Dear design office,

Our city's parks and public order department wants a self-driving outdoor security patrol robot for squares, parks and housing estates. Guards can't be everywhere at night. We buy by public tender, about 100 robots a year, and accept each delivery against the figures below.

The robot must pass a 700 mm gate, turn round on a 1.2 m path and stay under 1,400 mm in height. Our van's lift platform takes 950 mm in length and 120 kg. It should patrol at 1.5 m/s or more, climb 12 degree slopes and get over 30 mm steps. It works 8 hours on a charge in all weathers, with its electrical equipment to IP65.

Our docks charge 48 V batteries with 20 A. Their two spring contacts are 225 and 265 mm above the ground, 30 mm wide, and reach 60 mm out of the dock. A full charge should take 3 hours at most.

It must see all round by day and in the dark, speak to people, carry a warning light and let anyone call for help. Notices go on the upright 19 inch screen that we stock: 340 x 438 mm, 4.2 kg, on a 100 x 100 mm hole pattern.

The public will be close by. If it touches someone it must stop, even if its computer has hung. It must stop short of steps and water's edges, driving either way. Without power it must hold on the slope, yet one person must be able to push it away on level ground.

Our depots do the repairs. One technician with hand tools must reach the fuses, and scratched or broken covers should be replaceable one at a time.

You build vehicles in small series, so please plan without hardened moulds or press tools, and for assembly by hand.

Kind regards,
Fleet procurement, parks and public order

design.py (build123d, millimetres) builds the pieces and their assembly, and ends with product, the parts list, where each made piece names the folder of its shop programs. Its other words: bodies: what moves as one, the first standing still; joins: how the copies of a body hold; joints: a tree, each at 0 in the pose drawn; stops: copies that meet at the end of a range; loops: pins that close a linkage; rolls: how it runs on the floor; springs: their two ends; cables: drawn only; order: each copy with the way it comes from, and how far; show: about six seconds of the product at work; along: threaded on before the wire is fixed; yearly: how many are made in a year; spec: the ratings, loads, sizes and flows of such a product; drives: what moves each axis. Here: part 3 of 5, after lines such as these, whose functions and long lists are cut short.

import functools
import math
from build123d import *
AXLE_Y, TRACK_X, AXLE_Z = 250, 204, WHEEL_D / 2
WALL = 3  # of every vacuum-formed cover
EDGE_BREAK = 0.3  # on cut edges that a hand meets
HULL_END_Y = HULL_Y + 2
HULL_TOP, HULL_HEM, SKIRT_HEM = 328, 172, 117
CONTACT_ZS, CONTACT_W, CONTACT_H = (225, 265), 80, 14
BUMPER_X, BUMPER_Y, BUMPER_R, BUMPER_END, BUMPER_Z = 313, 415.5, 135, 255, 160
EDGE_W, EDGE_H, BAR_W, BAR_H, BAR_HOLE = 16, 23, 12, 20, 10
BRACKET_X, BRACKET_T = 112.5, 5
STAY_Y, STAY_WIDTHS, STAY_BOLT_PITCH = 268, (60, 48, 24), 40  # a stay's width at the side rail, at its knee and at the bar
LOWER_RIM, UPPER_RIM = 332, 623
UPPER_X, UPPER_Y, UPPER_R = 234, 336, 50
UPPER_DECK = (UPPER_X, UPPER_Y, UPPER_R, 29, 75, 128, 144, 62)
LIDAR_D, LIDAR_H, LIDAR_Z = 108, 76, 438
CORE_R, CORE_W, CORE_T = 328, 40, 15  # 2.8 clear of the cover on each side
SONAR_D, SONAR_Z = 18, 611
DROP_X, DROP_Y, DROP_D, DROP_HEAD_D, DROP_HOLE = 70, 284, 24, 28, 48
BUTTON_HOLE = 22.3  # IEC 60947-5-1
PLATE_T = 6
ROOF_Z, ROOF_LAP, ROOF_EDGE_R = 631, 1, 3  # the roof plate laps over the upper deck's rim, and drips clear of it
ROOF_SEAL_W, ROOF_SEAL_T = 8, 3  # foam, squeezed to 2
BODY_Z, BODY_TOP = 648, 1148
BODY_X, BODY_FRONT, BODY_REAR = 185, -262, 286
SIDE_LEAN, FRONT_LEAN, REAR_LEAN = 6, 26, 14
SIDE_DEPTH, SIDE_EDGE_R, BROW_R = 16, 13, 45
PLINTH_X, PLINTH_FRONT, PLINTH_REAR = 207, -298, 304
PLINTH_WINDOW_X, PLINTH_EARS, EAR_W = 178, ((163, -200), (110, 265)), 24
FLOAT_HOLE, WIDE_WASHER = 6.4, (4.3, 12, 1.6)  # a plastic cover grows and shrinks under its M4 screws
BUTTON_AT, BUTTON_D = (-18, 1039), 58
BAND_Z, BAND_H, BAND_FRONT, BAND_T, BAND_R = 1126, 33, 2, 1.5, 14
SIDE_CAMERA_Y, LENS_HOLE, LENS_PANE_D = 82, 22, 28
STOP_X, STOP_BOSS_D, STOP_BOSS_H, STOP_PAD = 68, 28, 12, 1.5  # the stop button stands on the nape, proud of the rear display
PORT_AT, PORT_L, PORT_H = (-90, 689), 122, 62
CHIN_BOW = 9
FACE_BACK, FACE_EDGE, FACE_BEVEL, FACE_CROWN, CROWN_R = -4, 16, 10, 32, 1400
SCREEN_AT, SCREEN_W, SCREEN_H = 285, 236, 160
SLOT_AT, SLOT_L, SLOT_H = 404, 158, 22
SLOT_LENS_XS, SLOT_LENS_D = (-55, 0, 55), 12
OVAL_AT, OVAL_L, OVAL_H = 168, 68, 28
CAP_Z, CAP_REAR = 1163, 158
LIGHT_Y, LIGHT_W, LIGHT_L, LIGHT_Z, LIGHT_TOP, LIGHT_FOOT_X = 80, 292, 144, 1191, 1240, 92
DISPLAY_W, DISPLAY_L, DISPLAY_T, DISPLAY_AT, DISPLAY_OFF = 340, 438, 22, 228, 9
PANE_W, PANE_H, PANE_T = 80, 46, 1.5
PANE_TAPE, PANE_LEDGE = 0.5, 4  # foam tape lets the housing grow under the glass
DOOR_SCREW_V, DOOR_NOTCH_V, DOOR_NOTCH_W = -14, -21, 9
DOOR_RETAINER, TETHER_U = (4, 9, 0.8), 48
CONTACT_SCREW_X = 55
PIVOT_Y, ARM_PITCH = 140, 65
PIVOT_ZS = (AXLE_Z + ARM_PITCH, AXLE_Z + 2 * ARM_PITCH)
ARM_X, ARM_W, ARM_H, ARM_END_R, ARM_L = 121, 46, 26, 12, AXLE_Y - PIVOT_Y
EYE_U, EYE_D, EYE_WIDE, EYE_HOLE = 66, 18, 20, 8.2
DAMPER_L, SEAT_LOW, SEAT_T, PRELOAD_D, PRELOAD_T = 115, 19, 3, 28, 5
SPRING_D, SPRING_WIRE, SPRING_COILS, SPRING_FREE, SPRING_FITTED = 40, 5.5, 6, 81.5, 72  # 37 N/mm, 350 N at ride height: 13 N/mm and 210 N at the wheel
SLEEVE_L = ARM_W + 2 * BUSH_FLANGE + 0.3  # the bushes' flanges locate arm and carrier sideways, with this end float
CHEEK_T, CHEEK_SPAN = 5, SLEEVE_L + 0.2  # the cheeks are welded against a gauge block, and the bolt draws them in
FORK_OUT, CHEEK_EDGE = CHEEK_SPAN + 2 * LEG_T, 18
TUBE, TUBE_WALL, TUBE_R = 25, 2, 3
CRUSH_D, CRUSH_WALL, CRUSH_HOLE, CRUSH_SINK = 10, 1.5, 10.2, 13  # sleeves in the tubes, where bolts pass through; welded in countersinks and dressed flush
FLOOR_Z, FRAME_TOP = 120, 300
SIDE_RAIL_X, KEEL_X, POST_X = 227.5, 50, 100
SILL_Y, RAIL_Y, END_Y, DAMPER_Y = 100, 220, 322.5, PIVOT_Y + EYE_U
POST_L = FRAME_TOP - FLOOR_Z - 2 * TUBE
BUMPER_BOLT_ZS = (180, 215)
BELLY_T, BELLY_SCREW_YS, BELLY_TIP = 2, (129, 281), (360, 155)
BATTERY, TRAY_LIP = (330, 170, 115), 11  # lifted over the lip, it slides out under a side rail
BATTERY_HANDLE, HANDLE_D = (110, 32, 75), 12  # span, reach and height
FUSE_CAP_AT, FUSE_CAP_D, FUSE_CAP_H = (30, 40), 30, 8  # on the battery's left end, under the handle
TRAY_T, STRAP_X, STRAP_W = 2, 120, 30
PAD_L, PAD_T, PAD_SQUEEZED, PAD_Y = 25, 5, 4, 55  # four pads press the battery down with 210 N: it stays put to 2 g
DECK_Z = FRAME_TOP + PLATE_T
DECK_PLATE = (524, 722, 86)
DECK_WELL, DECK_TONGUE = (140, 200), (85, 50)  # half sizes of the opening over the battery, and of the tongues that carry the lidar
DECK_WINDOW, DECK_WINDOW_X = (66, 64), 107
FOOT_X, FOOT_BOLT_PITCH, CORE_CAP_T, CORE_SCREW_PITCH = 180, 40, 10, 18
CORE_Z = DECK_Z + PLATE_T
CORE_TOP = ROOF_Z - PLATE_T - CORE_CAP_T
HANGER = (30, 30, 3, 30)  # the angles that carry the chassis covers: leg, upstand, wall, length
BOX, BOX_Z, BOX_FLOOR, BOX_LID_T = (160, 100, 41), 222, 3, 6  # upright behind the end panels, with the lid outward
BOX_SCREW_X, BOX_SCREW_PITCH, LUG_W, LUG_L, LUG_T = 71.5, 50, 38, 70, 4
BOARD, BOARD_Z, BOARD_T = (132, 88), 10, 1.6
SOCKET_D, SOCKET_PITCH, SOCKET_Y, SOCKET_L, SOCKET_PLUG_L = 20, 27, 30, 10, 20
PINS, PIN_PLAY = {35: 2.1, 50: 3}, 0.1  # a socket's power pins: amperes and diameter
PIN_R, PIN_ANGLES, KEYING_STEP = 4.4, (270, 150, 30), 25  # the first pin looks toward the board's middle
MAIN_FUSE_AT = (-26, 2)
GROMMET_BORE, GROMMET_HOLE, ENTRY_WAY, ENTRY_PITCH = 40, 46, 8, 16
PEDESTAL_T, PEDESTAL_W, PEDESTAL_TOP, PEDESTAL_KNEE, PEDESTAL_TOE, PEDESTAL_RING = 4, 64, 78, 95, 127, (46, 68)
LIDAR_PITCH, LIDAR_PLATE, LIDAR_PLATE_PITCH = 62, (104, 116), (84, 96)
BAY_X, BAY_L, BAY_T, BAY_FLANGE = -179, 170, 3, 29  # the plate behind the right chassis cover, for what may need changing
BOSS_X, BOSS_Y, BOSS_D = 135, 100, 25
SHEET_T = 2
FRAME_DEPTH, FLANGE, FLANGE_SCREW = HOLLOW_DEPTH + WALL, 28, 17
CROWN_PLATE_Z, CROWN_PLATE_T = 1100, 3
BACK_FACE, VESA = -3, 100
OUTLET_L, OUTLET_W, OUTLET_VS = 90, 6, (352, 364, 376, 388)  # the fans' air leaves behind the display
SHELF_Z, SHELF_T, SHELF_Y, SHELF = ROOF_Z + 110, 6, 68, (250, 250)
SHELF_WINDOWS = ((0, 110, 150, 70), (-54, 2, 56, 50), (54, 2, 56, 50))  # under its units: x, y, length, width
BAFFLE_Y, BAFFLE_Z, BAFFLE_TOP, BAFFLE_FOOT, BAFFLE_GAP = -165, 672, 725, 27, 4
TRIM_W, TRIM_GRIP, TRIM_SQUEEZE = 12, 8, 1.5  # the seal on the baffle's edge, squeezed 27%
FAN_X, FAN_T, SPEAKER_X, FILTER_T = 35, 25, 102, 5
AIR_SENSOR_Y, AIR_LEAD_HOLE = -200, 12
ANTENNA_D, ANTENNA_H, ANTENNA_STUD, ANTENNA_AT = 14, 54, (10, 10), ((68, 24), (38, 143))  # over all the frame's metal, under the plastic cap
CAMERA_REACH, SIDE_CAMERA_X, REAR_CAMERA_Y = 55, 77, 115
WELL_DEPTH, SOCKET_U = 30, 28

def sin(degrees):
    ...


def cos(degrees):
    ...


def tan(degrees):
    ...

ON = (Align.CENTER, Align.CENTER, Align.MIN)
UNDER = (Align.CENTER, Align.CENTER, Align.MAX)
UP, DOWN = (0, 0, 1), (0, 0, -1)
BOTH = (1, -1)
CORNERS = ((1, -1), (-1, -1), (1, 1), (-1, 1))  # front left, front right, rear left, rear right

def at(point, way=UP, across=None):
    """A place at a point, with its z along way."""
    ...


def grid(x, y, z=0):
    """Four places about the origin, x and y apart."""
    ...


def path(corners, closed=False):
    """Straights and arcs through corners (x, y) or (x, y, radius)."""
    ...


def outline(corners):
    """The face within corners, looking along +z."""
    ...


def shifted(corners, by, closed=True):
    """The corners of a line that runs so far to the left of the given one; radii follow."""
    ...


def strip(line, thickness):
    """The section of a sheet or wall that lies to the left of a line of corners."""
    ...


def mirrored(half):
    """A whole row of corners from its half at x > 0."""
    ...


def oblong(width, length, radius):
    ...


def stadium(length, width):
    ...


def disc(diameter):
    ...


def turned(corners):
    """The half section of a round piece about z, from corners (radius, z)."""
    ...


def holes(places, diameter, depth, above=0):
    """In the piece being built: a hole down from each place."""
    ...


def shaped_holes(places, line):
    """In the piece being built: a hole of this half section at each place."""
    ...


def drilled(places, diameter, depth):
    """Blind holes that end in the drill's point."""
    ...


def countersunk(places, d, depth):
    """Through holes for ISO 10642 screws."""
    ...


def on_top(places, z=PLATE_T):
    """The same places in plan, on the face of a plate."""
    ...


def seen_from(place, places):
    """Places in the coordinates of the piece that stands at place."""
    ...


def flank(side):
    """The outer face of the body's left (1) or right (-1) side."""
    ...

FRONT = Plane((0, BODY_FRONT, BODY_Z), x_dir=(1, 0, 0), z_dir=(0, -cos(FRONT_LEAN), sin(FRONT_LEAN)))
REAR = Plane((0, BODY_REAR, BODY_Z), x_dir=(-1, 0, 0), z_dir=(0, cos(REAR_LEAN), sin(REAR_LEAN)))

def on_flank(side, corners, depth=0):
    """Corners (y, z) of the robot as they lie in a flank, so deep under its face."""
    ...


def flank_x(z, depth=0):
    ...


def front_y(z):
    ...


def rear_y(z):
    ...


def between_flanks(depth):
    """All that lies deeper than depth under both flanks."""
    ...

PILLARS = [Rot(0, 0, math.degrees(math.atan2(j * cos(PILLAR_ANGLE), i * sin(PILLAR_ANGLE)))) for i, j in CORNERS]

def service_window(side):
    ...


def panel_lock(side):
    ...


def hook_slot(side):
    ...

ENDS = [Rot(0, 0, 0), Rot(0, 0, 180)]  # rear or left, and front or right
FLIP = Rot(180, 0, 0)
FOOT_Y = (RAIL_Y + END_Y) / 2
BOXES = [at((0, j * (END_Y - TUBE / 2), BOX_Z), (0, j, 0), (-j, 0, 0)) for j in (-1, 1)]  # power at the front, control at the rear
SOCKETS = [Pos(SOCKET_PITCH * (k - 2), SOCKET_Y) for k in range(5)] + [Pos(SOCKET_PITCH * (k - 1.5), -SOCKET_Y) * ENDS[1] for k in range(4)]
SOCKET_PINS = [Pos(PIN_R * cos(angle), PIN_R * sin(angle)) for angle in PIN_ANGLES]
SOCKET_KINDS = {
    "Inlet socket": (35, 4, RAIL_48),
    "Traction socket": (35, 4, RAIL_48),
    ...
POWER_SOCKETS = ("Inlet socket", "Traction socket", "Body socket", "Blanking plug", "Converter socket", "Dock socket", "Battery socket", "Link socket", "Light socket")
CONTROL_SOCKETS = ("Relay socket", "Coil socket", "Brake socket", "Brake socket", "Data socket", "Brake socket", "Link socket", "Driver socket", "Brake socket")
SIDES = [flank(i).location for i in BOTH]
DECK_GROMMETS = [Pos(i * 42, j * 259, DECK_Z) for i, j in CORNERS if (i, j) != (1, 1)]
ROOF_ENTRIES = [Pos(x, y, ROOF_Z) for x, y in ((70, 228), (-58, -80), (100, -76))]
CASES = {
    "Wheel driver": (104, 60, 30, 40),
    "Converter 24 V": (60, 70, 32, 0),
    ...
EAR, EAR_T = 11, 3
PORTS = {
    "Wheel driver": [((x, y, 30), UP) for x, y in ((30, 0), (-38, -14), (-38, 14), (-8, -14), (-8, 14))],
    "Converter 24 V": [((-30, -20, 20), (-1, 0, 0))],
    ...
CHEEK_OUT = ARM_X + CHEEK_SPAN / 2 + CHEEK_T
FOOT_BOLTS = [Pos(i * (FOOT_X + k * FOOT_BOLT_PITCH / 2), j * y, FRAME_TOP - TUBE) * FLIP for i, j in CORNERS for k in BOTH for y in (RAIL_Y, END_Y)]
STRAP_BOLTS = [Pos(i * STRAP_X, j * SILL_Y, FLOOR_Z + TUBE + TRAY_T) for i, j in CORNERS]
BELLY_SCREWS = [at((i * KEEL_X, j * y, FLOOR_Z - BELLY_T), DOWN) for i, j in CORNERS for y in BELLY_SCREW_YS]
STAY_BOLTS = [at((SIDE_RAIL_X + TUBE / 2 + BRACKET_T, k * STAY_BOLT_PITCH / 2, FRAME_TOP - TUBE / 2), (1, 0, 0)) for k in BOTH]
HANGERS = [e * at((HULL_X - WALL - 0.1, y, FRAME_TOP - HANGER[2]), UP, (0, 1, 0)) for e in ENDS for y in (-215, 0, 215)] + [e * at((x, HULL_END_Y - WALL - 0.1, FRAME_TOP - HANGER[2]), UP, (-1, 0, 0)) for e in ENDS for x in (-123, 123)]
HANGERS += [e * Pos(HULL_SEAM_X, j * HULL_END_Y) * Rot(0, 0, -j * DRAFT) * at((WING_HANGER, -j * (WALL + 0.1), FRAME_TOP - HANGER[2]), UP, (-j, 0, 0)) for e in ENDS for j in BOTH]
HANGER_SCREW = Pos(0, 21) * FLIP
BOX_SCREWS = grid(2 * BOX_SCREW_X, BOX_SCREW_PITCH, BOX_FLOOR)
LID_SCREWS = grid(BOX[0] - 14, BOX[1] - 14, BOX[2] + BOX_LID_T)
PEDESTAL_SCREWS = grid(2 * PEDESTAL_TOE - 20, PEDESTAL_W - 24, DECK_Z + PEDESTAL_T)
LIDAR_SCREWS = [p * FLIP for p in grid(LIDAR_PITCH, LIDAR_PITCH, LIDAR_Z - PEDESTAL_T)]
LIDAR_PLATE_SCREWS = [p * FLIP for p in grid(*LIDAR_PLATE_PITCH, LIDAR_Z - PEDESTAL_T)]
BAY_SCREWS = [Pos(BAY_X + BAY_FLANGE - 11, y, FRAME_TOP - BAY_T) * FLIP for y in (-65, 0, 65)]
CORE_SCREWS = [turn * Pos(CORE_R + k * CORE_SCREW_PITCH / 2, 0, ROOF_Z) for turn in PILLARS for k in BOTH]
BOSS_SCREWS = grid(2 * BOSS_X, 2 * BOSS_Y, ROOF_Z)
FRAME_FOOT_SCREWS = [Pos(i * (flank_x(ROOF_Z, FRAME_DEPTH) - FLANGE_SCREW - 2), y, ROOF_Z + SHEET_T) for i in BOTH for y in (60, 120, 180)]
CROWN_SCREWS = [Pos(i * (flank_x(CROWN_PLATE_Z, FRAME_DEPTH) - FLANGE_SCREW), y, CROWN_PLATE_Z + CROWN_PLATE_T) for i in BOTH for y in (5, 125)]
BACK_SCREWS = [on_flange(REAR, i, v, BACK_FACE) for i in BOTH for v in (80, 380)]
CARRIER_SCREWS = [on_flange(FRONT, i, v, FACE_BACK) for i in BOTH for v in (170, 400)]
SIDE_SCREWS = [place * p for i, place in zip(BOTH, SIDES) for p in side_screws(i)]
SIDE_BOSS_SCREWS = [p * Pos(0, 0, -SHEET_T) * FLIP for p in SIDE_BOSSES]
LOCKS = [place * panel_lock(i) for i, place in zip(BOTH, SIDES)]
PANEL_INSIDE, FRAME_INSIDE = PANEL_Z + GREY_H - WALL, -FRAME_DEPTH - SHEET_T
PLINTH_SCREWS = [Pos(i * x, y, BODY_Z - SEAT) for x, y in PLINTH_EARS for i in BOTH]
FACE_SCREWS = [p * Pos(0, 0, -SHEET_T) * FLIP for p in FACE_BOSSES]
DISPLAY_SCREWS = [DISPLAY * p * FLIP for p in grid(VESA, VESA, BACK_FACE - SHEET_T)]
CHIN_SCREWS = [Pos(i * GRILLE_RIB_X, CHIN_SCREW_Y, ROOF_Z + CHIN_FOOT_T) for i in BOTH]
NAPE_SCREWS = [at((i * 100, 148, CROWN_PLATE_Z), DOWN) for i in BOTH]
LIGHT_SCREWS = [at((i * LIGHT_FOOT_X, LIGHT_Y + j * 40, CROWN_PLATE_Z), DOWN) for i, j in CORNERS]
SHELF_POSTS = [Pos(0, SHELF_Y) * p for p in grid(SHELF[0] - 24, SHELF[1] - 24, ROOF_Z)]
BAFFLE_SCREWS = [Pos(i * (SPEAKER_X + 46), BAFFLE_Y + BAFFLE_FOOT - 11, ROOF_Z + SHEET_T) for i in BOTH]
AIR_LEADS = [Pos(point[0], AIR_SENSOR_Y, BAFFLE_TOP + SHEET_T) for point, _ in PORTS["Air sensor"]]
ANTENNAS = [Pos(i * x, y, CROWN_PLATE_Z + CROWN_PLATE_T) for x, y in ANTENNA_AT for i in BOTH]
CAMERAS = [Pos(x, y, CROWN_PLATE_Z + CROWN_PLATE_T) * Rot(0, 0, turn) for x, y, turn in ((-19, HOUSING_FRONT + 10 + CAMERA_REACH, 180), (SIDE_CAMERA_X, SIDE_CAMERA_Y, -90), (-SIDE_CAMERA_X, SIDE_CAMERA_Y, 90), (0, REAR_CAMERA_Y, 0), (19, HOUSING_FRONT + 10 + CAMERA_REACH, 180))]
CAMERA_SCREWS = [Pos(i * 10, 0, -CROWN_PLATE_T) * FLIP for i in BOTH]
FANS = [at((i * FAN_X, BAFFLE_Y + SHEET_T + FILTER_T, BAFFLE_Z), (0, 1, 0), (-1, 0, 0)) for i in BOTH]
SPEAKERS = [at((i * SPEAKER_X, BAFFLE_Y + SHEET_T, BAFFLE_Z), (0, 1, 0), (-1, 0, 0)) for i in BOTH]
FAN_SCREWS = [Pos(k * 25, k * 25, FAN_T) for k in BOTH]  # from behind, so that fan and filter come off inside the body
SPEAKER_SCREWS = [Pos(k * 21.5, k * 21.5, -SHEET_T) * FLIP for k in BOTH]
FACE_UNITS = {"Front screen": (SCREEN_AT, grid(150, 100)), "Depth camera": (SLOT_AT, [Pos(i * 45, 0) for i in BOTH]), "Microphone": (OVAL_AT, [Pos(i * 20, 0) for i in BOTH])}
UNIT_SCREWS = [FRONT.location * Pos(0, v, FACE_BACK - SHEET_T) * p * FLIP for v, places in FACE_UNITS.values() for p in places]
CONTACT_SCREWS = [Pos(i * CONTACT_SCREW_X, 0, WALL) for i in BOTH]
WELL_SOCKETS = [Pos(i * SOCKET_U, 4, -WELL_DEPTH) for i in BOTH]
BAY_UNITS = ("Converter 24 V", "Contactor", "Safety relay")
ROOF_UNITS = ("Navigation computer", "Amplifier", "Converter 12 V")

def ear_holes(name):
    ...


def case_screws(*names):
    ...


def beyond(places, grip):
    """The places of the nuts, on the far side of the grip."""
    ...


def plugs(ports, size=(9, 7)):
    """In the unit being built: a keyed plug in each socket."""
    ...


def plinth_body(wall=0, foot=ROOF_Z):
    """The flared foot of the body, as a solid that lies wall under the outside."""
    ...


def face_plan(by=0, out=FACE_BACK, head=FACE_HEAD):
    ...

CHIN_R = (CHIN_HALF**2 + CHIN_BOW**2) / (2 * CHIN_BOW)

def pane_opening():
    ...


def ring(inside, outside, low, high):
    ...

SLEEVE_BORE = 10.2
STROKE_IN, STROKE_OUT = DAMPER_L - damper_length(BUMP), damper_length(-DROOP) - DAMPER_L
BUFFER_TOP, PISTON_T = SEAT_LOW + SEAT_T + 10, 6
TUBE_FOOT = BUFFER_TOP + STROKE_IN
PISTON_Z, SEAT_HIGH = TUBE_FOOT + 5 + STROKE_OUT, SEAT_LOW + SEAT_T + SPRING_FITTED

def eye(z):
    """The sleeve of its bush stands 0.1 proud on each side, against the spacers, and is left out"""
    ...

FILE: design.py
def make_damper_rod():
    with BuildPart() as rod:
        add(eye(0))
        revolve(turned([(0, 7), (6, 7), (6, 13), (9, 15), (9, SEAT_LOW), (SPRING_D / 2 + 1, SEAT_LOW), (SPRING_D / 2 + 1, SEAT_LOW + SEAT_T), (5, SEAT_LOW + SEAT_T), (5, PISTON_Z), (9.9, PISTON_Z), (9.9, PISTON_Z + PISTON_T), (0, PISTON_Z + PISTON_T)]), Axis.Z)
    return rod.part


def make_damper_tube():
    seat, thread, chamber = SEAT_HIGH, PRELOAD_D / 2, PISTON_Z + PISTON_T + STROKE_IN + 5
    with BuildPart() as tube:
        add(eye(DAMPER_L))
        revolve(turned([(5.05, TUBE_FOOT), (12.5, TUBE_FOOT), (12.5, seat - 12), (thread, seat - 12), (thread, seat + 7), (6, seat + 9), (6, DAMPER_L - 7), (0, DAMPER_L - 7), (0, chamber), (10, chamber), (10, TUBE_FOOT + 5), (5.05, TUBE_FOOT + 5)]), Axis.Z)
    return tube.part


def make_preload_ring():
    """Notched for a hook spanner."""
    with BuildPart() as seat:
        add(ring(PRELOAD_D, SPRING_D + 2, SEAT_HIGH, SEAT_HIGH + PRELOAD_T))
        with Locations((0, 0, SEAT_HIGH)), PolarLocations(SPRING_D / 2 + 1, 6):
            Box(4, 4, PRELOAD_T, align=ON, mode=Mode.SUBTRACT)
    return seat.part


def make_bump_stop():
    return ring(10, 24, SEAT_LOW + SEAT_T, BUFFER_TOP)


def make_spring():
    return ring(SPRING_D - 2 * SPRING_WIRE, SPRING_D, 0, SPRING_FITTED)


# ======== Frame ========
UPRIGHT, SIDEWAYS = at((0, 0, TUBE / 2)), at((0, TUBE / 2, 0), (0, 1, 0))
VENT = 4
# Square tubes along x: length, and holes as (x, way, diameter)
TUBES = {
    "Side rail": (2 * END_Y + TUBE, [(j * (STAY_Y + k * STAY_BOLT_PITCH / 2), SIDEWAYS, CRUSH_HOLE) for j in BOTH for k in BOTH]),
    "Cross rail": (2 * SIDE_RAIL_X - TUBE, [(i * (FOOT_X + k * FOOT_BOLT_PITCH / 2), UPRIGHT, CRUSH_HOLE) for i in BOTH for k in BOTH]),
    "Sill": (2 * SIDE_RAIL_X + TUBE, [(i * STRAP_X, UPRIGHT, CRUSH_HOLE) for i in BOTH]),
    "End sill": (2 * POST_X + TUBE, []),
    "Keel": (END_Y - SILL_Y - TUBE, [(y - (END_Y + SILL_Y) / 2, UPRIGHT, CRUSH_HOLE) for y in BELLY_SCREW_YS]),
    "Middle keel": (2 * SILL_Y - TUBE, [(0, SIDEWAYS, VENT)]),
    "Post": (POST_L, [(z - (FLOOR_Z + FRAME_TOP) / 2, UPRIGHT, CRUSH_HOLE) for z in BUMPER_BOLT_ZS]),
}


def tube(name):
    length, bores = TUBES[name]
    with BuildPart() as part:
        with BuildSketch(Plane.YZ):
            RectangleRounded(TUBE, TUBE, TUBE_R)
            RectangleRounded(TUBE - 2 * TUBE_WALL, TUBE - 2 * TUBE_WALL, TUBE_R - TUBE_WALL, mode=Mode.SUBTRACT)
        extrude(amount=length / 2, both=True)
        for x, way, diameter in bores:
            holes([Pos(x, 0) * way], diameter, TUBE)
            if diameter == CRUSH_HOLE:
                shaped_holes([Pos(x, 0) * turn * way for turn in (Rot(0, 0, 0), FLIP)], [(CRUSH_SINK / 2, 0), (0, -CRUSH_SINK / 2)])
    return part.part


def make_side_rail():
    return tube("Side rail")


def make_cross_rail():
    return tube("Cross rail")


def make_sill():
    return tube("Sill")


def make_end_sill():
    return tube("End sill")


def make_keel():
    return tube("Keel")


def make_middle_keel():
    return tube("Middle keel")


def make_post():
    return tube("Post")


def make_crush_sleeve():
    return ring(CRUSH_D - 2 * CRUSH_WALL, CRUSH_D, 0, TUBE)


TOP_EYE_Z = PIVOT_ZS[0] + DAMPER_L
CHEEK_HOLES = [*((Pos(PIVOT_Y, z, CHEEK_T / 2), SLEEVE_BORE) for z in PIVOT_ZS), (Pos(DAMPER_Y, TOP_EYE_Z, CHEEK_T / 2), EYE_HOLE)]


def make_cheek():
    """Carries both arms' pivots, and reaches over their forks to the damper's upper eye; drawn in (y, z)."""
    back, edge, nose, top = SILL_Y + TUBE / 2, PIVOT_Y + CHEEK_EDGE, RAIL_Y + TUBE / 2 - TUBE_R, FRAME_TOP - TUBE
    with BuildPart() as cheek:
        extrude(outline([(back, FLOOR_Z), (edge, FLOOR_Z, 12), (edge, PIVOT_ZS[1] + 25, 10), (nose, TOP_EYE_Z - 12, 8), (nose, top), (PIVOT_Y + 10, top, 25), (back, PIVOT_ZS[1] + 12, 25)]), CHEEK_T / 2, both=True)
        for place, diameter in CHEEK_HOLES:
            holes([place], diameter, CHEEK_T)
    return cheek.part


def make_bumper_bracket():
    """Drawn in (y, z); its shoulder shows in the end panel's notch."""
    bar, back, top = BUMPER_Y - EDGE_W - BAR_W, END_Y - TUBE / 2, BUMPER_BOLT_ZS[1] + 13
    with BuildPart() as bracket:
        extrude(outline([(back, BUMPER_BOLT_ZS[0] - 14, 5), (END_Y + 20, BUMPER_Z - BAR_H / 2, 10), (bar, BUMPER_Z - BAR_H / 2), (bar, BUMPER_Z + BAR_H / 2), (HULL_END_Y + 2, HULL_HEM + 11, 5), (HULL_END_Y - 14, HULL_HEM + 11, 10), (END_Y + 13, top, 8), (back, top, 5)]), BRACKET_T / 2, both=True)
        holes([Pos(END_Y, z, BRACKET_T / 2) for z in BUMPER_BOLT_ZS], 6.6, BRACKET_T)
    return bracket.part


def make_bumper_stay():
    """Bolted to a side rail, it reaches under the chassis cover to the tip of the bumper's wing.
    A corner then yields at 2.9 kN, against 1.2 from the drives; 800 N on the wing give 170 MPa"""
    rail, bar, top, low = SIDE_RAIL_X + TUBE / 2, BUMPER_X - EDGE_W - BAR_W, FRAME_TOP - 2, BUMPER_Z - BRACKET_T / 2
    head, knee, tongue = (width / 2 for width in STAY_WIDTHS)
    with BuildPart() as stay:
        extrude(Plane.XZ * strip([(rail, top), (rail, low, 2 * BRACKET_T), (bar, low)], BRACKET_T), head, both=True)
        extrude(Plane.YZ * outline(mirrored([(knee, low), (knee, low + 4 * BRACKET_T), (head, FRAME_TOP - TUBE), (head, top, 5)])), bar, mode=Mode.INTERSECT)
        for j in BOTH:
            extrude(outline([(rail + 4 * BRACKET_T, j * knee), (bar - BRACKET_T, j * tongue), (bar, j * tongue), (bar, j * knee)]), BUMPER_Z + BRACKET_T, mode=Mode.SUBTRACT)
        holes(STAY_BOLTS, 6.6, BRACKET_T)
    return stay.part


def make_battery_tray():
    with BuildPart() as tray:
        extrude(Plane.XZ * strip(mirrored([(BATTERY[0] / 2 + 4.5, TRAY_LIP), (BATTERY[0] / 2 + 4.5, 0, 2 * TRAY_T)])[::-1], TRAY_T), BATTERY[1] / 2 - 5, both=True)
    return tray.part


def make_battery_strap():
    half, top = BATTERY[1] / 2 + 1, TRAY_T + BATTERY[2] + PAD_SQUEEZED
    with BuildPart() as strap:
        extrude(Plane.YZ * strip(mirrored([(SILL_Y + TUBE / 2, 0), (half, 0, 2 * TRAY_T), (half, top, TRAY_T)])[::-1], TRAY_T), STRAP_W / 2, both=True)
        holes([Pos(0, j * SILL_Y, TRAY_T) for j in BOTH], 6.6, TRAY_T)
    return strap.part


def make_battery_pad():
    """Stuck under a strap; drawn at its free thickness."""
    with BuildPart() as pad:
        Box(STRAP_W, PAD_L, PAD_T, align=UNDER)
    return pad.part


BELLY_KNEE, BELLY_RAMP_X = END_Y + TUBE / 2 + 3, BRACKET_X - 3


def belly_plan():
    quarter = [(SIDE_RAIL_X + TUBE / 2, SILL_Y + TUBE / 2, 5), (KEEL_X + TUBE / 2, SILL_Y + TUBE / 2, 5), (KEEL_X + TUBE / 2, END_Y - TUBE / 2 - 8, 5), (BELLY_RAMP_X, END_Y - TUBE / 2 - 8, 5), (BELLY_RAMP_X, BUMPER_Y)]
    return outline(mirrored([*((c[0], -c[1], *c[2:]) for c in quarter[::-1]), *quarter]))


def make_belly_plate():
    """The router breaks its cut edges by EDGE_BREAK, which isn't drawn"""
    with BuildPart() as belly:
        extrude(Plane.YZ * strip(mirrored([BELLY_TIP, (BELLY_KNEE, FLOOR_Z - BELLY_T, 2 * BELLY_T)])[::-1], BELLY_T), 300, both=True)
        extrude(belly_plan(), FRAME_TOP, mode=Mode.INTERSECT)
        holes(BELLY_SCREWS, 5.5, BELLY_T)
        holes([Pos(p.position.X, p.position.Y, FLOOR_Z) for p in STRAP_BOLTS], 6.6, BELLY_T)
    return belly.part


HEAT_PLATE_AT = [e * Pos(0, sum(BELLY_SCREW_YS) / 2, FLOOR_Z + TUBE) for e in ENDS]


def plate(face, threads, clear=(), thickness=PLATE_T):
    """A laser-cut plate with tapped and plain holes, each as (places, diameter)."""
    with BuildPart() as part:
        extrude(face, thickness)
        for places, diameter in (*threads, *clear):
            holes(on_top(places, thickness), diameter, thickness)
    return part.part


HEAT_PLATE_THREADS = [(seen_from(HEAT_PLATE_AT[0], BELLY_SCREWS[4:]), 5), (seen_from(HEAT_PLATE_AT[0], case_screws("Wheel driver")[8:]), 4)]


def make_heat_plate():
    return plate(oblong(130, BELLY_SCREW_YS[1] - BELLY_SCREW_YS[0] + 20, 5), HEAT_PLATE_THREADS)


LUG_THREADS = [([Pos(5 - LUG_W / 2, j * BOX_SCREW_PITCH / 2) for j in BOTH], 4)]


def make_box_lug():
    """Welded to an end post; a box is screwed to each pair."""
    return plate(oblong(LUG_W, LUG_L, 3), LUG_THREADS, thickness=LUG_T)


DECK_THREADS = [([h * HANGER_SCREW for h in HANGERS] + BAY_SCREWS + PEDESTAL_SCREWS, 4)]


def make_deck_plate():
    (x, y), (tongue_x, tongue_y) = DECK_WELL, DECK_TONGUE
    well = outline(mirrored([(x, -y, 15), (x, -tongue_y, 15), (tongue_x, -tongue_y, 10), (tongue_x, tongue_y, 10), (x, tongue_y, 15), (x, y, 15)]))
    windows = [place * oblong(*DECK_WINDOW, 10) for place in grid(2 * DECK_WINDOW_X, 2 * FOOT_Y)]
    return plate(oblong(*DECK_PLATE) - [well, *windows], DECK_THREADS, [(FOOT_BOLTS, 6.6), (DECK_GROMMETS, GROMMET_HOLE)])


CLINCH = {3: (4.2, 6.3, 1.5), 4: (5.4, 7.9, 2)}  # a clinch nut's hole, diameter and height
BAY_NUTS = beyond(case_screws(*BAY_UNITS), EAR_T + BAY_T)


def make_bay_plate():
    """Hangs under the deck plate beside the battery. With the right chassis cover off, each of its units comes out by two screws."""
    with BuildPart() as bay:
        extrude(Plane.XZ * strip([(BAY_X + BAY_FLANGE, FRAME_TOP), (BAY_X, FRAME_TOP, 2 * BAY_T), (BAY_X, FLOOR_Z + 1)], BAY_T), BAY_L / 2, both=True)
        holes(BAY_SCREWS, 4.5, BAY_T)
        holes(BAY_NUTS, CLINCH[4][0], BAY_T)
    return bay.part


def make_hanger():
    """A length of angle: its upstand is bonded to a chassis cover."""
    leg, upstand, wall, length = HANGER
    with BuildPart() as angle:
        extrude(Plane.YZ * strip([(0, upstand), (0, 0), (leg, 0)], wall), length / 2, both=True)
        holes([HANGER_SCREW], 4.5, wall)
    return angle.part


CORE_FOOT_THREADS = [(grid(FOOT_BOLT_PITCH, END_Y - RAIL_Y), 6)]


def make_core_foot():
    return plate(oblong(FOOT_BOLT_PITCH + 26, END_Y - RAIL_Y + 24, 8), CORE_FOOT_THREADS)


def make_pillar_core():
    """Rectangular tube; the leads run beside it, in the cover's hollow."""
    with BuildPart() as core:
        extrude(oblong(CORE_W, CORE_T, TUBE_R), CORE_TOP - CORE_Z)
        extrude(oblong(CORE_W - 2 * TUBE_WALL, CORE_T - 2 * TUBE_WALL, TUBE_R - TUBE_WALL), CORE_TOP - CORE_Z, mode=Mode.SUBTRACT)
    return core.part


CORE_CAP_THREADS = [([Pos(k * CORE_SCREW_PITCH / 2, 0) for k in BOTH], 6)]


def make_core_cap():
    return plate(oblong(CORE_W, CORE_T, TUBE_R), CORE_CAP_THREADS, thickness=CORE_CAP_T)


PEDESTAL_NUTS = beyond(LIDAR_PLATE_SCREWS, 2 * PEDESTAL_T)

def make_pedestal():
    """Two legs and a ring, through which the lidar rises from below."""
    (x, y), neck = PEDESTAL_RING, PEDESTAL_TOP - 2 * PEDESTAL_T
    with BuildPart() as pedestal:
        extrude(Plane.XZ * strip(mirrored([(PEDESTAL_TOE, DECK_Z), (PEDESTAL_KNEE, DECK_Z, 2 * PEDESTAL_T), (PEDESTAL_TOP, LIDAR_Z, PEDESTAL_T)])[::-1], PEDESTAL_T), PEDESTAL_W / 2, both=True)
        extrude(Pos(0, 0, LIDAR_Z) * outline(mirrored([(x, -y, 10), (neck, -PEDESTAL_W / 2), (neck, PEDESTAL_W / 2), (x, y, 10)])), PEDESTAL_T)
        holes([Pos(0, 0, LIDAR_Z + PEDESTAL_T)], LIDAR_D + 1, PEDESTAL_T)
        holes(PEDESTAL_SCREWS, 4.5, PEDESTAL_T)
        holes(PEDESTAL_NUTS, CLINCH[4][0], PEDESTAL_T)
    return pedestal.part


def make_lidar_plate():
    """With the battery out and four screws undone from below, it comes down with the lidar and leaves by the battery's way."""
    return plate(oblong(*LIDAR_PLATE, 8), [], [(LIDAR_SCREWS + LIDAR_PLATE_SCREWS, 4.5), ([Pos(0, 0)], 20)], PEDESTAL_T)


ROOF_THREADS = [(FRAME_FOOT_SCREWS + PLINTH_SCREWS + CHIN_SCREWS + BAFFLE_SCREWS + case_screws("Sonar controller", "Air sensor", *ROOF_UNITS), 4), (SHELF_POSTS, 5)]


def roof_plan(out):
    return oblong(2 * (UPPER_X + out), 2 * (UPPER_Y + out), UPPER_R + out)


def roof_blank():
    return plate(roof_plan(ROOF_LAP), ROOF_THREADS, [(BOSS_SCREWS, 4.5), (ROOF_ENTRIES, GROMMET_HOLE)])


def make_roof_plate():
    """Covers the upper deck, and carries the body."""
    with BuildPart() as roof:
        add(roof_blank())
        fillet(roof.faces().sort_by(Axis.Z)[-1].outer_wire().edges(), ROOF_EDGE_R)
        chamfer(roof.faces().sort_by(Axis.Z)[0].outer_wire().edges(), EDGE_BREAK)
        countersunk(on_top(CORE_SCREWS), 6, PLATE_T)
    return roof.part


def make_roof_seal():
    """Stuck under the roof plate; the upper deck's rim presses into it, and slides on it as it warms."""
    with BuildPart() as seal:
        extrude(roof_plan(0), -ROOF_SEAL_T)
        extrude(roof_plan(-ROOF_SEAL_W), -ROOF_SEAL_T, mode=Mode.SUBTRACT)
    return seal.part


BOSS_L, BOSS_PILOT = ROOF_Z - PLATE_T - (UPPER_RIM - UPPER_DECK[4] + WALL), (3.4, 16)


def make_deck_boss():
    """Bonded into the upper deck, which hangs by it under the roof plate."""
    with BuildPart() as boss:
        Cylinder(BOSS_D / 2, BOSS_L, align=ON)
        drilled([Pos(0, 0, BOSS_L)], *BOSS_PILOT)
    return boss.part


# ======== Frame of the upper body ========
FRAME_SIDES = [flank(i).offset(-FRAME_DEPTH).location for i in BOTH]


def frame_side(side):
    """A sheet under one side of the body, with flanges for roof plate, back plate, crown plate and face carrier."""
    to_sheet = FRAME_SIDES[side < 0].inverse()

    def fold(plane, first, last):
        """Where the bend to a plane starts, between two (y, z); its way out, its angle and its setback."""
        local = Plane(to_sheet * plane.location)
        angle = math.degrees(math.acos(local.z_dir.Z))
        out, setback = Vector(local.z_dir.X, local.z_dir.Y).normalized(), 2 * SHEET_T * tan(angle / 2)
        ends = [Vector(*c) for c in on_flank(side, [first, last], FRAME_DEPTH)]
        return [p + out * ((local.origin - p).dot(local.z_dir) / sin(angle) - setback) for p in ends], out, angle, setback

    folds = [
        fold(Plane((0, 0, ROOF_Z), z_dir=DOWN), (-10, ROOF_Z), (260, ROOF_Z)),
        fold(REAR.offset(BACK_FACE - SHEET_T), (rear_y(700), 700), (rear_y(1040), 1040)),
        fold(Plane((0, 0, CROWN_PLATE_Z)), (140, CROWN_PLATE_Z), (-12, CROWN_PLATE_Z)),
        fold(FRONT.offset(FACE_BACK - SHEET_T), (front_y(1035), 1035), (front_y(770), 770)),
    ]
    foot, rear, top, front = ([(p.X, p.Y) for p in f[0]] for f in folds)
    notch = on_flank(side, [(-178, 738), (-10, 738, 12)], FRAME_DEPTH)  # clears the grille and the service port
    with BuildPart() as sheet:
        extrude(outline([*foot, *rear, *on_flank(side, [(140, 1062, 10)], FRAME_DEPTH), *top, *front, *notch]), -SHEET_T)
        for (a, b), out, angle, setback in folds:
            section = Plane(a, x_dir=out, z_dir=out.cross(Vector(UP))) * strip([(setback + FLANGE * cos(angle), -FLANGE * sin(angle)), (setback, 0, 2 * SHEET_T), (0, 0)], SHEET_T)
            extrude(section, (b - a).length, dir=b - a)
        for opening in (service_window(side), hook_slot(side)):
            extrude(opening, -SHEET_T, mode=Mode.SUBTRACT)
        if side < 0:  # room for the call button's nut, and the right panel's screw
            holes([panel_lock(side)], 4.5, SHEET_T)
            holes([Pos(*on_flank(side, [BUTTON_AT])[0])], 36, SHEET_T)
        mine = lambda places: [to_sheet * p for p in places if p.position.X * side > 0]
        holes(mine(FRAME_FOOT_SCREWS), 4.5, SHEET_T)
        holes(mine(SIDE_BOSS_SCREWS), FLOAT_HOLE, SHEET_T)
        holes(mine(CLINCH_NUTS), CLINCH[4][0], SHEET_T)
    return sheet.part


CLINCH_NUTS = beyond(CROWN_SCREWS, CROWN_PLATE_T + SHEET_T) + beyond(BACK_SCREWS + CARRIER_SCREWS, 2 * SHEET_T) + beyond(SIDE_SCREWS, WALL + SHEET_T) + beyond(LOCKS[:1], -FRAME_INSIDE)


def make_left_frame():
    return frame_side(1)


def make_right_frame():
    return frame_side(-1)


def make_crown_plate():
    """Joins the frame's sides at the top, and carries the cameras, the antennas and the cap."""
    face = outline(mirrored([(40, -44, 4), (40, -14, 4), (121, -14, 6), (121, 158, 6)])) - Pos(0, 50) * oblong(72, 92, 10) - Pos(STOP_X, 158) * oblong(36, 54, 5)
    camera_holes = [c * p for c in CAMERAS for p in CAMERA_SCREWS]
    return plate(face, [], [(CROWN_SCREWS + NAPE_SCREWS, 4.5), (LIGHT_SCREWS, 6.6), (camera_holes, 3.4), (ANTENNAS, ANTENNA_STUD[0] + 0.5)], CROWN_PLATE_T)


BACK_AT, CARRIER_AT = (p.offset(z - SHEET_T).location for p, z in ((REAR, BACK_FACE), (FRONT, FACE_BACK)))


def make_back_plate():
    edge = [(flank_x(BODY_Z + v * cos(REAR_LEAN), SIDE_DEPTH + 1), v, 3) for v in (3, 416)]
    slots = [Pos(i * (OUTLET_L / 2 + 5), v) * stadium(OUTLET_L, OUTLET_W) for i in BOTH for v in OUTLET_VS]
    return plate(outline(mirrored(edge)) - slots, [], [(seen_from(BACK_AT, BACK_SCREWS + DISPLAY_SCREWS), 4.5), ([Pos(0, DISPLAY_AT)], 32)], SHEET_T)


def make_face_carrier():
    return plate(face_plan(), [], [(seen_from(CARRIER_AT, CARRIER_SCREWS), 4.5), (seen_from(CARRIER_AT, FACE_SCREWS), FLOAT_HOLE), (seen_from(CARRIER_AT, UNIT_SCREWS), 3.4), ([Pos(0, v) for v, _ in FACE_UNITS.values()], 16)], SHEET_T)


SHELF_AT = Pos(0, SHELF_Y, SHELF_Z)
SHELF_THREADS = [(seen_from(SHELF_AT, case_screws("Video recorder", "Router", "Fuse block")), 4)]


def make_shelf():
    windows = [Pos(x, y - SHELF_Y) * oblong(length, width, 10) for x, y, length, width in SHELF_WINDOWS]
    return plate(oblong(*SHELF, 10) - windows, SHELF_THREADS, [(seen_from(SHELF_AT, SHELF_POSTS), 5.5)], SHELF_T)


FAN_NUTS = beyond([fan * p for fan in FANS for p in FAN_SCREWS], FAN_T + FILTER_T + SHEET_T)
BAFFLE_LINE = [(BODY_FRONT, BAFFLE_TOP), (BAFFLE_Y, BAFFLE_TOP, SHEET_T), (BAFFLE_Y, ROOF_Z, 2 * SHEET_T), (BAFFLE_Y + BAFFLE_FOOT, ROOF_Z)]


@functools.cache
def make_baffle():
    """A wall and a roof that shut the room behind the grille off from the body: air comes in only through the filters and fans."""
    foot, hip, head = (x - BAFFLE_GAP for x in (PLINTH_WINDOW_X, flank_x(BODY_Z + BAFFLE_GAP, WALL), flank_x(BAFFLE_TOP, WALL)))
    corner = front_y(BAFFLE_TOP) + (WALL + BAFFLE_GAP) / cos(FRONT_LEAN)
    with BuildPart() as baffle:
        extrude(Plane.YZ * strip(BAFFLE_LINE, SHEET_T), hip, both=True)
        extrude(Plane.XZ * outline(mirrored([(foot, ROOF_Z), (foot, BODY_Z), (hip, BODY_Z + BAFFLE_GAP), (head, BAFFLE_TOP - 4 * SHEET_T), (head, BAFFLE_TOP + SHEET_T)])), -BODY_FRONT, mode=Mode.INTERSECT)
        extrude(outline(mirrored([(head / 2, corner - CHIN_BOW, 1000), (head, corner, 6), (head, BAFFLE_Y - 4 * SHEET_T), (hip, BAFFLE_Y - 4 * SHEET_T), (hip, 0)])), BAFFLE_TOP + SHEET_T, mode=Mode.INTERSECT)
        holes(BAFFLE_SCREWS, 4.5, SHEET_T)
        holes(FANS, 56, FILTER_T + SHEET_T)
        holes(SPEAKERS, 46, SHEET_T)
        holes([s * p for s in SPEAKERS for p in SPEAKER_SCREWS], 3.4, SHEET_T)
        holes(FAN_NUTS, CLINCH[3][0], SHEET_T)
        holes(AIR_LEADS, AIR_LEAD_HOLE, SHEET_T)
    return baffle.part


def behind_grille(depth):
    """All that lies deeper than depth under the chin and the sides."""
    with BuildPart() as room:
        with Locations(FRONT.location * Pos(0, 0, CHIN_BOW - CHIN_R) * Rot(90, 0, 0)):
            Cylinder(CHIN_R - depth, 600)
        add(between_flanks(depth), mode=Mode.INTERSECT)
        if depth < SIDE_EDGE_R:
            fillet([e for e in room.edges() if e.center().Y < 0 and abs((e % 0.5).Z) > 0.7 and abs(e.center().X) > SPEAKER_X], SIDE_EDGE_R - depth)
    return room.part


def make_baffle_seal():
    """Pushed on the baffle's edge; the sides, the chin and the plinth press into its bulb."""
    line = shifted([*BAFFLE_LINE[:2], (BAFFLE_Y, ROOF_Z)], (SHEET_T - TRIM_W) / 2, closed=False)
    with BuildPart() as seal:
        extrude(Plane.YZ * strip(line, TRIM_W), BODY_X, both=True)
        add(behind_grille(WALL - TRIM_SQUEEZE), mode=Mode.INTERSECT)
        add(behind_grille(WALL + BAFFLE_GAP + TRIM_GRIP), mode=Mode.SUBTRACT)
        with Locations(*((i * (PLINTH_WINDOW_X + BODY_X / 2), BAFFLE_Y, BODY_Z) for i in BOTH)):
            Box(BODY_X, 2 * TRIM_W, 2 * (BODY_Z - ROOF_Z), align=UNDER, mode=Mode.SUBTRACT)
        add(make_baffle(), mode=Mode.SUBTRACT)
    return seal.part


def make_plinth_seal():
    """Carries the baffle's seal on under the plinth; drawn as it is squeezed"""
    with BuildPart() as block:
        extrude(Pos((PLINTH_WINDOW_X + PLINTH_X) / 2, 0, ROOF_Z) * oblong(PLINTH_X - PLINTH_WINDOW_X, 2 * TRIM_W, 0), BODY_Z - ROOF_Z)
        add(plinth_body(WALL), mode=Mode.INTERSECT)
    return block.part


def make_port_well():
    """Behind the oval door: holds the charging socket and the main switch."""
    with BuildPart() as well:
        extrude(Pos(0, 0, -WALL) * stadium(PORT_L + 12, PORT_H + 12), -2)
        extrude(Pos(0, 0, -WALL) * stadium(PORT_L - 4, PORT_H - 4), -WELL_DEPTH)
        extrude(stadium(PORT_L - 10, PORT_H - 10), -WELL_DEPTH, mode=Mode.SUBTRACT)
        extrude(Pos(0, DOOR_SCREW_V - 4, -WALL) * oblong(14, 21, 4), -WELL_DEPTH)
        extrude(Pos(0, DOOR_NOTCH_V - 4, -WALL) * oblong(DOOR_NOTCH_W + 1, 11, 2), -3, mode=Mode.SUBTRACT)  # room for the nail
        holes([Pos(0, DOOR_SCREW_V, -WALL)], DOOR_RETAINER[1] + 1, DOOR_RETAINER[2])
        holes([Pos(0, DOOR_SCREW_V, -WALL)], 5, 10)
        holes([Pos(TETHER_U, 0, -WELL_DEPTH)], 2.5, WALL)
        holes(WELL_SOCKETS, BUTTON_HOLE, WALL)
    return well.part


def make_camera_pane():
    with BuildPart() as pane:
        extrude(oblong(PANE_W, PANE_H, 5), PANE_T)
    return pane.part


def make_pane_tape():
    with BuildPart() as tape:
        extrude(oblong(PANE_W, PANE_H, 5) - pane_opening(), -PANE_TAPE)
    return tape.part


def make_lens_pane():
    with BuildPart() as pane:
        Cylinder(LENS_PANE_D / 2, BAND_T, align=ON)
    return pane.part


# ======== Boards and bought electrics ========
def board(kinds, pegs=()):
    """It stands on its sockets, which are clamped in the box's floor."""
    with BuildPart() as pcb:
        Box(*BOARD, BOARD_T, align=ON)
        for peg in pegs:
            holes([Pos(*peg, BOARD_T)], 2.4, BOARD_T)
        for place, kind in zip(SOCKETS, kinds):
            if kind in SOCKET_KINDS:
                holes(on_top([place * p for p in SOCKET_PINS], BOARD_T), PINS[SOCKET_KINDS[kind][0]] + PIN_PLAY, BOARD_T)
    return pcb.part


def make_power_board():
    return board(POWER_SOCKETS, [MAIN_FUSE_AT])


def make_control_board():
    return board(CONTROL_SOCKETS)


def make_box():
    """Die-cast enclosure; the sockets pass through its floor."""
    length, width, high = BOX
    with BuildPart() as box:
        extrude(oblong(length, width, 6), high)
        extrude(Pos(0, 0, BOX_FLOOR) * oblong(length - 7, width - 7, 3), high, mode=Mode.SUBTRACT)
        with Locations(*on_top(LID_SCREWS, 0)):
            Cylinder(5.5, high, align=ON)
        holes(on_top(LID_SCREWS, high), 4, 14)
        holes(BOX_SCREWS, 4.5, BOX_FLOOR)
        holes(on_top(SOCKETS, BOX_FLOOR), SOCKET_D + 0.5, BOX_FLOOR)
    return box.part


def make_box_socket(kind):
    """Board-mounted, with its sealing flange inside the box and its lead's plug outside; the groove in the plug marks its keying."""
    r = SOCKET_D / 2
    with BuildPart() as socket:
        revolve(turned([(0, BOARD_Z), (r - 2, BOARD_Z), (r - 2, BOX_FLOOR + 3), (r + 2, BOX_FLOOR + 3), (r + 2, BOX_FLOOR), (r, BOX_FLOOR), (r, -SOCKET_L), (r - 1, -SOCKET_L), (r - 1, 6 - SOCKET_L - SOCKET_PLUG_L), (r - 4, -SOCKET_L - SOCKET_PLUG_L), (0, -SOCKET_L - SOCKET_PLUG_L)]), Axis.Z)
        with Locations(*on_top(SOCKET_PINS, BOARD_Z)):
            Cylinder(PINS[SOCKET_KINDS[kind][0]] / 2, BOARD_T + 1.5, align=ON)
        with Locations(Rot(0, 0, KEYING_STEP * list(SOCKET_KINDS).index(kind)) * Pos(r - 1, 0, -SOCKET_L)):
            Box(2, 2, SOCKET_PLUG_L, align=UNDER, mode=Mode.SUBTRACT)
    return socket.part


def make_blanking_plug():
    """Both boxes are drilled alike; it closes the power box's spare hole."""
    r = SOCKET_D / 2
    with BuildPart() as plug:
        revolve(turned([(0, BOX_FLOOR + 3), (r + 2, BOX_FLOOR + 3), (r + 2, BOX_FLOOR), (r, BOX_FLOOR), (r, -SOCKET_L), (0, -SOCKET_L)]), Axis.Z)
    return plug.part


def make_socket_nut():
    """Slotted for a tube key."""
    with BuildPart() as nut:
        add(ring(SOCKET_D, SOCKET_D + 4, 0, 4))
        with Locations((0, 0, 4)), PolarLocations(SOCKET_D / 2 + 2, 4):
            Box(2, 3, 2, align=UNDER, mode=Mode.SUBTRACT)
    return nut.part


def make_box_lid():
    with BuildPart() as lid:
        extrude(Pos(0, 0, BOX[2]) * oblong(BOX[0], BOX[1], 6), BOX_LID_T)
        extrude(Pos(0, 0, BOX[2]) * oblong(BOX[0] - 26, BOX[1] - 26, 3), BOX_LID_T - 3, mode=Mode.SUBTRACT)
        holes(LID_SCREWS, 4.5, BOX_LID_T)
    return lid.part


def make_case(name, fins=0):
    length, width, high, _ = CASES[name]
    with BuildPart() as case:
        extrude(oblong(length + 2 * EAR, width, 3), EAR_T)
        extrude(oblong(length, width, 3), high)
        if fins:
            with Locations((0, 0, high)), GridLocations(length / (fins + 1), 0, fins, 1):
                Box(length / (fins + 1) / 2, width, 16, mode=Mode.SUBTRACT)
        holes(ear_holes(name), 4.5, EAR_T)
        plugs(PORTS[name])
    return case.part


def make_battery():
    with BuildPart() as battery:
        extrude(oblong(BATTERY[0], BATTERY[1], 8), BATTERY[2])
        chamfer(battery.faces().sort_by(Axis.Z)[-1].edges(), 2)
        span, reach, high = BATTERY_HANDLE
        bail = [(BATTERY[0] / 2 - 1, -span / 2), (BATTERY[0] / 2 + reach, -span / 2, 15), (BATTERY[0] / 2 + reach, span / 2, 15), (BATTERY[0] / 2 - 1, span / 2)]
        sweep(at((*bail[0], high), (1, 0, 0)) * disc(HANDLE_D), Pos(0, 0, high) * path(bail))
        fuse_cap = at((BATTERY[0] / 2, *FUSE_CAP_AT), (1, 0, 0))
        with Locations(fuse_cap):
            Cylinder(FUSE_CAP_D / 2, FUSE_CAP_H, align=ON)
        extrude(fuse_cap * Pos(0, 0, FUSE_CAP_H) * oblong(22, 3, 1), -3, mode=Mode.SUBTRACT)  # for a screwdriver
        plugs(PORTS["Battery"], (20, 12))
    return battery.part


def make_contact_block():
    with BuildPart() as block:
        extrude(oblong(2 * CONTACT_SCREW_X + 20, 70, 6), -14)
        holes(on_top(CONTACT_SCREWS, 0), 4, 10)
        for z in CONTACT_ZS:
            extrude(Pos(0, z - sum(CONTACT_ZS) / 2) * oblong(CONTACT_W, CONTACT_H, 3), -5, mode=Mode.SUBTRACT)
        plugs(PORTS["Contact block"])
    return block.part


def make_contact():
    with BuildPart() as contact:
        extrude(Pos(0, 0, -5) * oblong(CONTACT_W, CONTACT_H, 3), 5 + WALL + 4)
        chamfer(contact.faces().sort_by(Axis.Z)[-1].edges(), 1)
    return contact.part


def panel_unit(name, body, head):
    """A round unit in a panel hole: its body's diameter, and the line of its head."""
    depth = PORTS[name][0][0][2]
    with BuildPart() as unit:
        revolve(turned([(0, depth), (body / 2, depth), *head]), Axis.Z)
        plugs(PORTS[name], (7, 6))
    return unit.part


def make_stop_button():
    return panel_unit("Stop button", 22, [(11, 0), (15, 0), (15, 6), (10, 6), (10, 12), (20, 12), (20, 18, 3), (10, 21, 30), (0, 21)])


def make_charging_socket():
    return panel_unit("Charging socket", 22, [(11, 0), (15, 0), (15, 3), (10, 3), (10, 12), (8, 12), (8, 2), (0, 2)])


def make_main_switch():
    return panel_unit("Main switch", 22, [(11, 0), (15, 0), (15, 4), (11, 8), (3, 8), (3, 18), (0, 18)])


def make_sonar():
    return panel_unit("Sonar", SONAR_D, [(SONAR_D / 2, 0.1), (SONAR_D / 2 + 2, 0.1), (SONAR_D / 2 + 1, 2), (SONAR_D / 2 - 1.5, 2), (SONAR_D / 2 - 1.5, 1), (0, 1)])


def make_drop_sensor():
    return panel_unit("Drop sensor", DROP_D, [(DROP_D / 2, 0), (DROP_HEAD_D / 2, 0), (DROP_HEAD_D / 2 - 1, 3), (DROP_D / 2 - 3, 3), (DROP_D / 2 - 3, 1), (0, 1)])


def make_antenna():
    stud, r = ANTENNA_STUD[0], ANTENNA_D / 2
    return panel_unit("Antenna", stud, [(stud / 2, 0), (r, 0), (r, 12), (r - 2, ANTENNA_H, 4), (0, ANTENNA_H)])


def make_lidar():
    r = LIDAR_D / 2
    with BuildPart() as lidar:
        revolve(turned([(0, 0), (r, 0), (r, 22), (r - 1, 22), (r - 1, 57), (r, 57), (r, LIDAR_H, 4), (0, LIDAR_H)]), Axis.Z)
        holes([p * FLIP for p in grid(LIDAR_PITCH, LIDAR_PITCH)], 4, 9)
        plugs(PORTS["Lidar"])
    return lidar.part


def camera(name, lens):
    with BuildPart() as unit:
        extrude(oblong(32, 30, 3), 38)
        with Locations(at((0, 0, 23), (0, 1, 0))):
            Cylinder(lens / 2, CAMERA_REACH, align=ON)
        holes([at((0, CAMERA_REACH, 23), (0, 1, 0))], lens - 6, 1)
        holes([p * Pos(0, 0, -CROWN_PLATE_T) for p in CAMERA_SCREWS], 3, 7)
        plugs(PORTS[name])
    return unit.part


def make_night_camera():
    return camera("Night camera", LENS_HOLE - 1.5)


def make_thermal_camera():
    return camera("Thermal camera", 26)


def face_unit(name, face, top):
    with BuildPart() as unit:
        extrude(Pos(0, 0, FACE_BACK) * face, top - FACE_BACK)
        holes([Pos(0, 0, FACE_BACK) * p * FLIP for p in FACE_UNITS[name][1]], 3, 8)
        plugs(PORTS[name])
    return unit.part


def make_front_screen():
    return face_unit("Front screen", oblong(SCREEN_W, SCREEN_H, 3), FACE_CROWN - 4.5)


def make_depth_camera():
    top = FACE_CROWN - 4
    with BuildPart() as unit:
        add(face_unit("Depth camera", stadium(SLOT_L, SLOT_H), top))
        holes([Pos(x, 0, top) for x in SLOT_LENS_XS], SLOT_LENS_D, 1)
    return unit.part


def make_microphone():
    return face_unit("Microphone", stadium(OVAL_L, OVAL_H), FACE_CROWN - 3)


def make_speaker():
    with BuildPart() as speaker:
        extrude(oblong(53, 53, 5), 7)
        revolve(turned([(0, 7), (23, 7), (16, 14), (16, 24), (0, 24)]), Axis.Z)
        revolve(turned([(0, 0), (22, 0), (6, 8), (0, 6)]), Axis.Z, mode=Mode.SUBTRACT)
        holes([p * Pos(0, 0, -SHEET_T) for p in SPEAKER_SCREWS], 3, 7)
        plugs(PORTS["Speaker"])
    return speaker.part


def make_fan():
    with BuildPart() as fan:
        extrude(oblong(60, 60, 5), FAN_T)
        add(ring(26, 57, 0, FAN_T), mode=Mode.SUBTRACT)
        with Locations((0, 0, FAN_T / 2)), PolarLocations(20.5, 7):
            Box(17, 1.2, 18, rotation=(40, 0, 0))
        holes(FAN_SCREWS, 3.4, FAN_T)
        plugs(PORTS["Fan"])
    return fan.part


def make_fan_filter():
    """Louvres that shed the rain, over a filter mat, which is left out"""
    with BuildPart() as guard:
        extrude(oblong(60, 60, 5), -FILTER_T)
        with BuildSketch():
            with GridLocations(0, 7, 1, 8):
                Rectangle(56, 5)
            Circle(28, mode=Mode.INTERSECT)
        extrude(amount=FILTER_T / cos(30), dir=(0, -sin(30), -cos(30)), mode=Mode.SUBTRACT)
        holes(on_top(FAN_SCREWS, 0), 3.4, FILTER_T)
    return guard.part


# ======== Standard parts ========
def make_screw(name):
    """ISO 4762 cap, ISO 7380 button, ISO 10642 countersunk or pan-head tapping screw."""
    standard, size = name.split()
    d, length = (float(n) for n in size.lstrip("M").split("x"))
    r = d / 2
    if standard == "ISO4762":
        head = {3: 5.5, 4: 7, 5: 8.5, 6: 10, 8: 13, 10: 16}[d] / 2
        line, top = [(r, 0), (head, 0), (head, 0.9 * d), (head - 0.1 * d, d)], d
    elif standard == "ISO10642":
        line, top = [(r, -0.62 * d), (1.12 * d, 0)], 0
    else:
        top = (0.55 if standard == "ISO7380" else 0.83) * d
        line = [(r, 0), (0.95 * d, 0), (0.95 * d, 0.15 * top), (0.8 * d, 0.6 * top), (0.45 * d, top)]
    with BuildPart() as screw:
        revolve(turned([(0, -length), (r - 0.4, -length), (r, 0.4 - length), *line, (0, top)]), Axis.Z)
        with BuildSketch(Plane.XY.offset(top)):
            RegularPolygon((0.8 if standard == "ISO4762" else 0.62) * r, 6, major_radius=False)
        extrude(amount=-0.4 * d, mode=Mode.SUBTRACT)
    return screw.part


def hexagon(flats, high):
    with BuildPart() as part:
        with BuildSketch():
            RegularPolygon(flats / 2, 6, major_radius=False)
        extrude(amount=high)
    return part.part


def make_lock_nut(d):
    """ISO 7040."""
    flats, steel, high = {6: (10, 5.2, 7), 8: (13, 6.8, 9.2), 10: (16, 8.4, 11.4)}[d]
    with BuildPart() as nut:
        add(hexagon(flats, steel))
        Cylinder(0.46 * flats, high, align=ON)
        holes([Pos(0, 0, high)], d, high)
    return nut.part


def make_panel_nut(d, flats):
    with BuildPart() as nut:
        add(hexagon(flats, 4))
        holes([Pos(0, 0, 4)], d, 4)
    return nut.part


def make_shelf_post():
    high = SHELF_Z - ROOF_Z
    with BuildPart() as post:
        add(hexagon(10, high))
        Cylinder(2.5, PLATE_T, align=UNDER)
        holes([Pos(0, 0, high)], 5, 12)
    return post.part


def make_cap_spacer():
    return ring(6.4, 12, CROWN_PLATE_Z + CROWN_PLATE_T, CAP_Z - WALL)


def make_clinch_nut(d):
    hole, outside, high = CLINCH[d]
    with BuildPart() as nut:
        revolve(turned([(d / 2, -0.9), (hole / 2, -0.9), (hole / 2, 0), (outside / 2, 0), (outside / 2, high), (d / 2, high)]), Axis.Z)
    return nut.part


def make_plinth_spacer():
    return ring(4.3, 12, ROOF_Z, BODY_Z - WALL)


def make_washer(bore, outside, thickness):
    return ring(bore, outside, 0, thickness)


def make_sealing_washer():
    return ring(4.1, 8, 0, 1)


def make_insert():
    return ring(4, 5, -6, 0)


def make_grommet(bore=GROMMET_BORE, hole=GROMMET_HOLE, wall=PLATE_T, lip=1.5):
    with BuildPart() as grommet:
        revolve(turned([(bore / 2, lip), (hole / 2 + lip, lip), (hole / 2 + lip, 0), (hole / 2, 0), (hole / 2, -wall), (hole / 2 + lip, -wall), (hole / 2 + lip, -wall - lip), (bore / 2, -wall - lip)]), Axis.Z)
    return grommet.part


def make_baffle_grommet():
    """Its membrane closes round the lead."""
    with BuildPart() as grommet:
        add(make_grommet(AIR_LEAD_HOLE - 3, AIR_LEAD_HOLE, SHEET_T, 0.8))
        extrude(disc(AIR_LEAD_HOLE - 3) - disc(3), 0.8)
    return grommet.part


def make_roof_entry():
    """Split, so that it closes round two leads with their plugs on; each way has an insert for its lead, left out"""
    with BuildPart() as entry:
        add(make_grommet())
        extrude(Pos(0, 0, -PLATE_T) * disc(GROMMET_BORE), PLATE_T + 1.5)
        holes([Pos(i * ENTRY_PITCH / 2, 0, 1.5) for i in BOTH], ENTRY_WAY, PLATE_T + 1.5)
    return entry.part


# ======== The copies of each piece ========
def each(outer, inner):
    return [a * b for a in outer for b in inner]


def lift(z):
    return [Pos(0, 0, z)]


ALONG_Y, STANDING = Rot(0, 0, 90), Plane((0, 0, 0), x_dir=UP, z_dir=(1, 0, 0)).location
LOW_Z, HIGH_Z = FLOOR_Z + TUBE / 2, FRAME_TOP - TUBE / 2
CORES = [turn * Pos(CORE_R, 0, CORE_Z) for turn in PILLARS]
BUSHES = [turn * Pos(0, 0, ARM_W / 2) for turn in (Rot(0, 0, 0), FLIP)]
PIVOT_BOLTS = [at((i * CHEEK_OUT, j * PIVOT_Y, z), (i, 0, 0)) for i, j in CORNERS for z in PIVOT_ZS]
FORK_BOLTS = [at((i * (ARM_X + FORK_OUT / 2), j * AXLE_Y, z), (i, 0, 0)) for i, j in CORNERS for z in PIVOT_ZS]
TOP_BOLTS = [at((i * CHEEK_OUT, j * DAMPER_Y, TOP_EYE_Z), (i, 0, 0)) for i, j in CORNERS]
EYE_BOLTS = [at((i * (ARM_X + FORK_OUT / 2), j * DAMPER_Y, PIVOT_ZS[0]), (i, 0, 0)) for i, j in CORNERS]
EYE_SPACERS = [Pos(0, 0, EYE_WIDE / 2), Pos(0, 0, -SLEEVE_L / 2)]
CHEEKS_GRIP = CHEEK_SPAN + 2 * CHEEK_T
BOX_LUGS = [box * end * Pos(BOX_SCREW_X - 5 + LUG_W / 2, 0, -LUG_T) for box in BOXES for end in ENDS]
LIGHT_BAR = Pos(0, LIGHT_Y, LIGHT_Z)
CALL = SIDES[1] * Pos(*on_flank(-1, [BUTTON_AT])[0])
HERE = [Pos(0, 0, 0)]
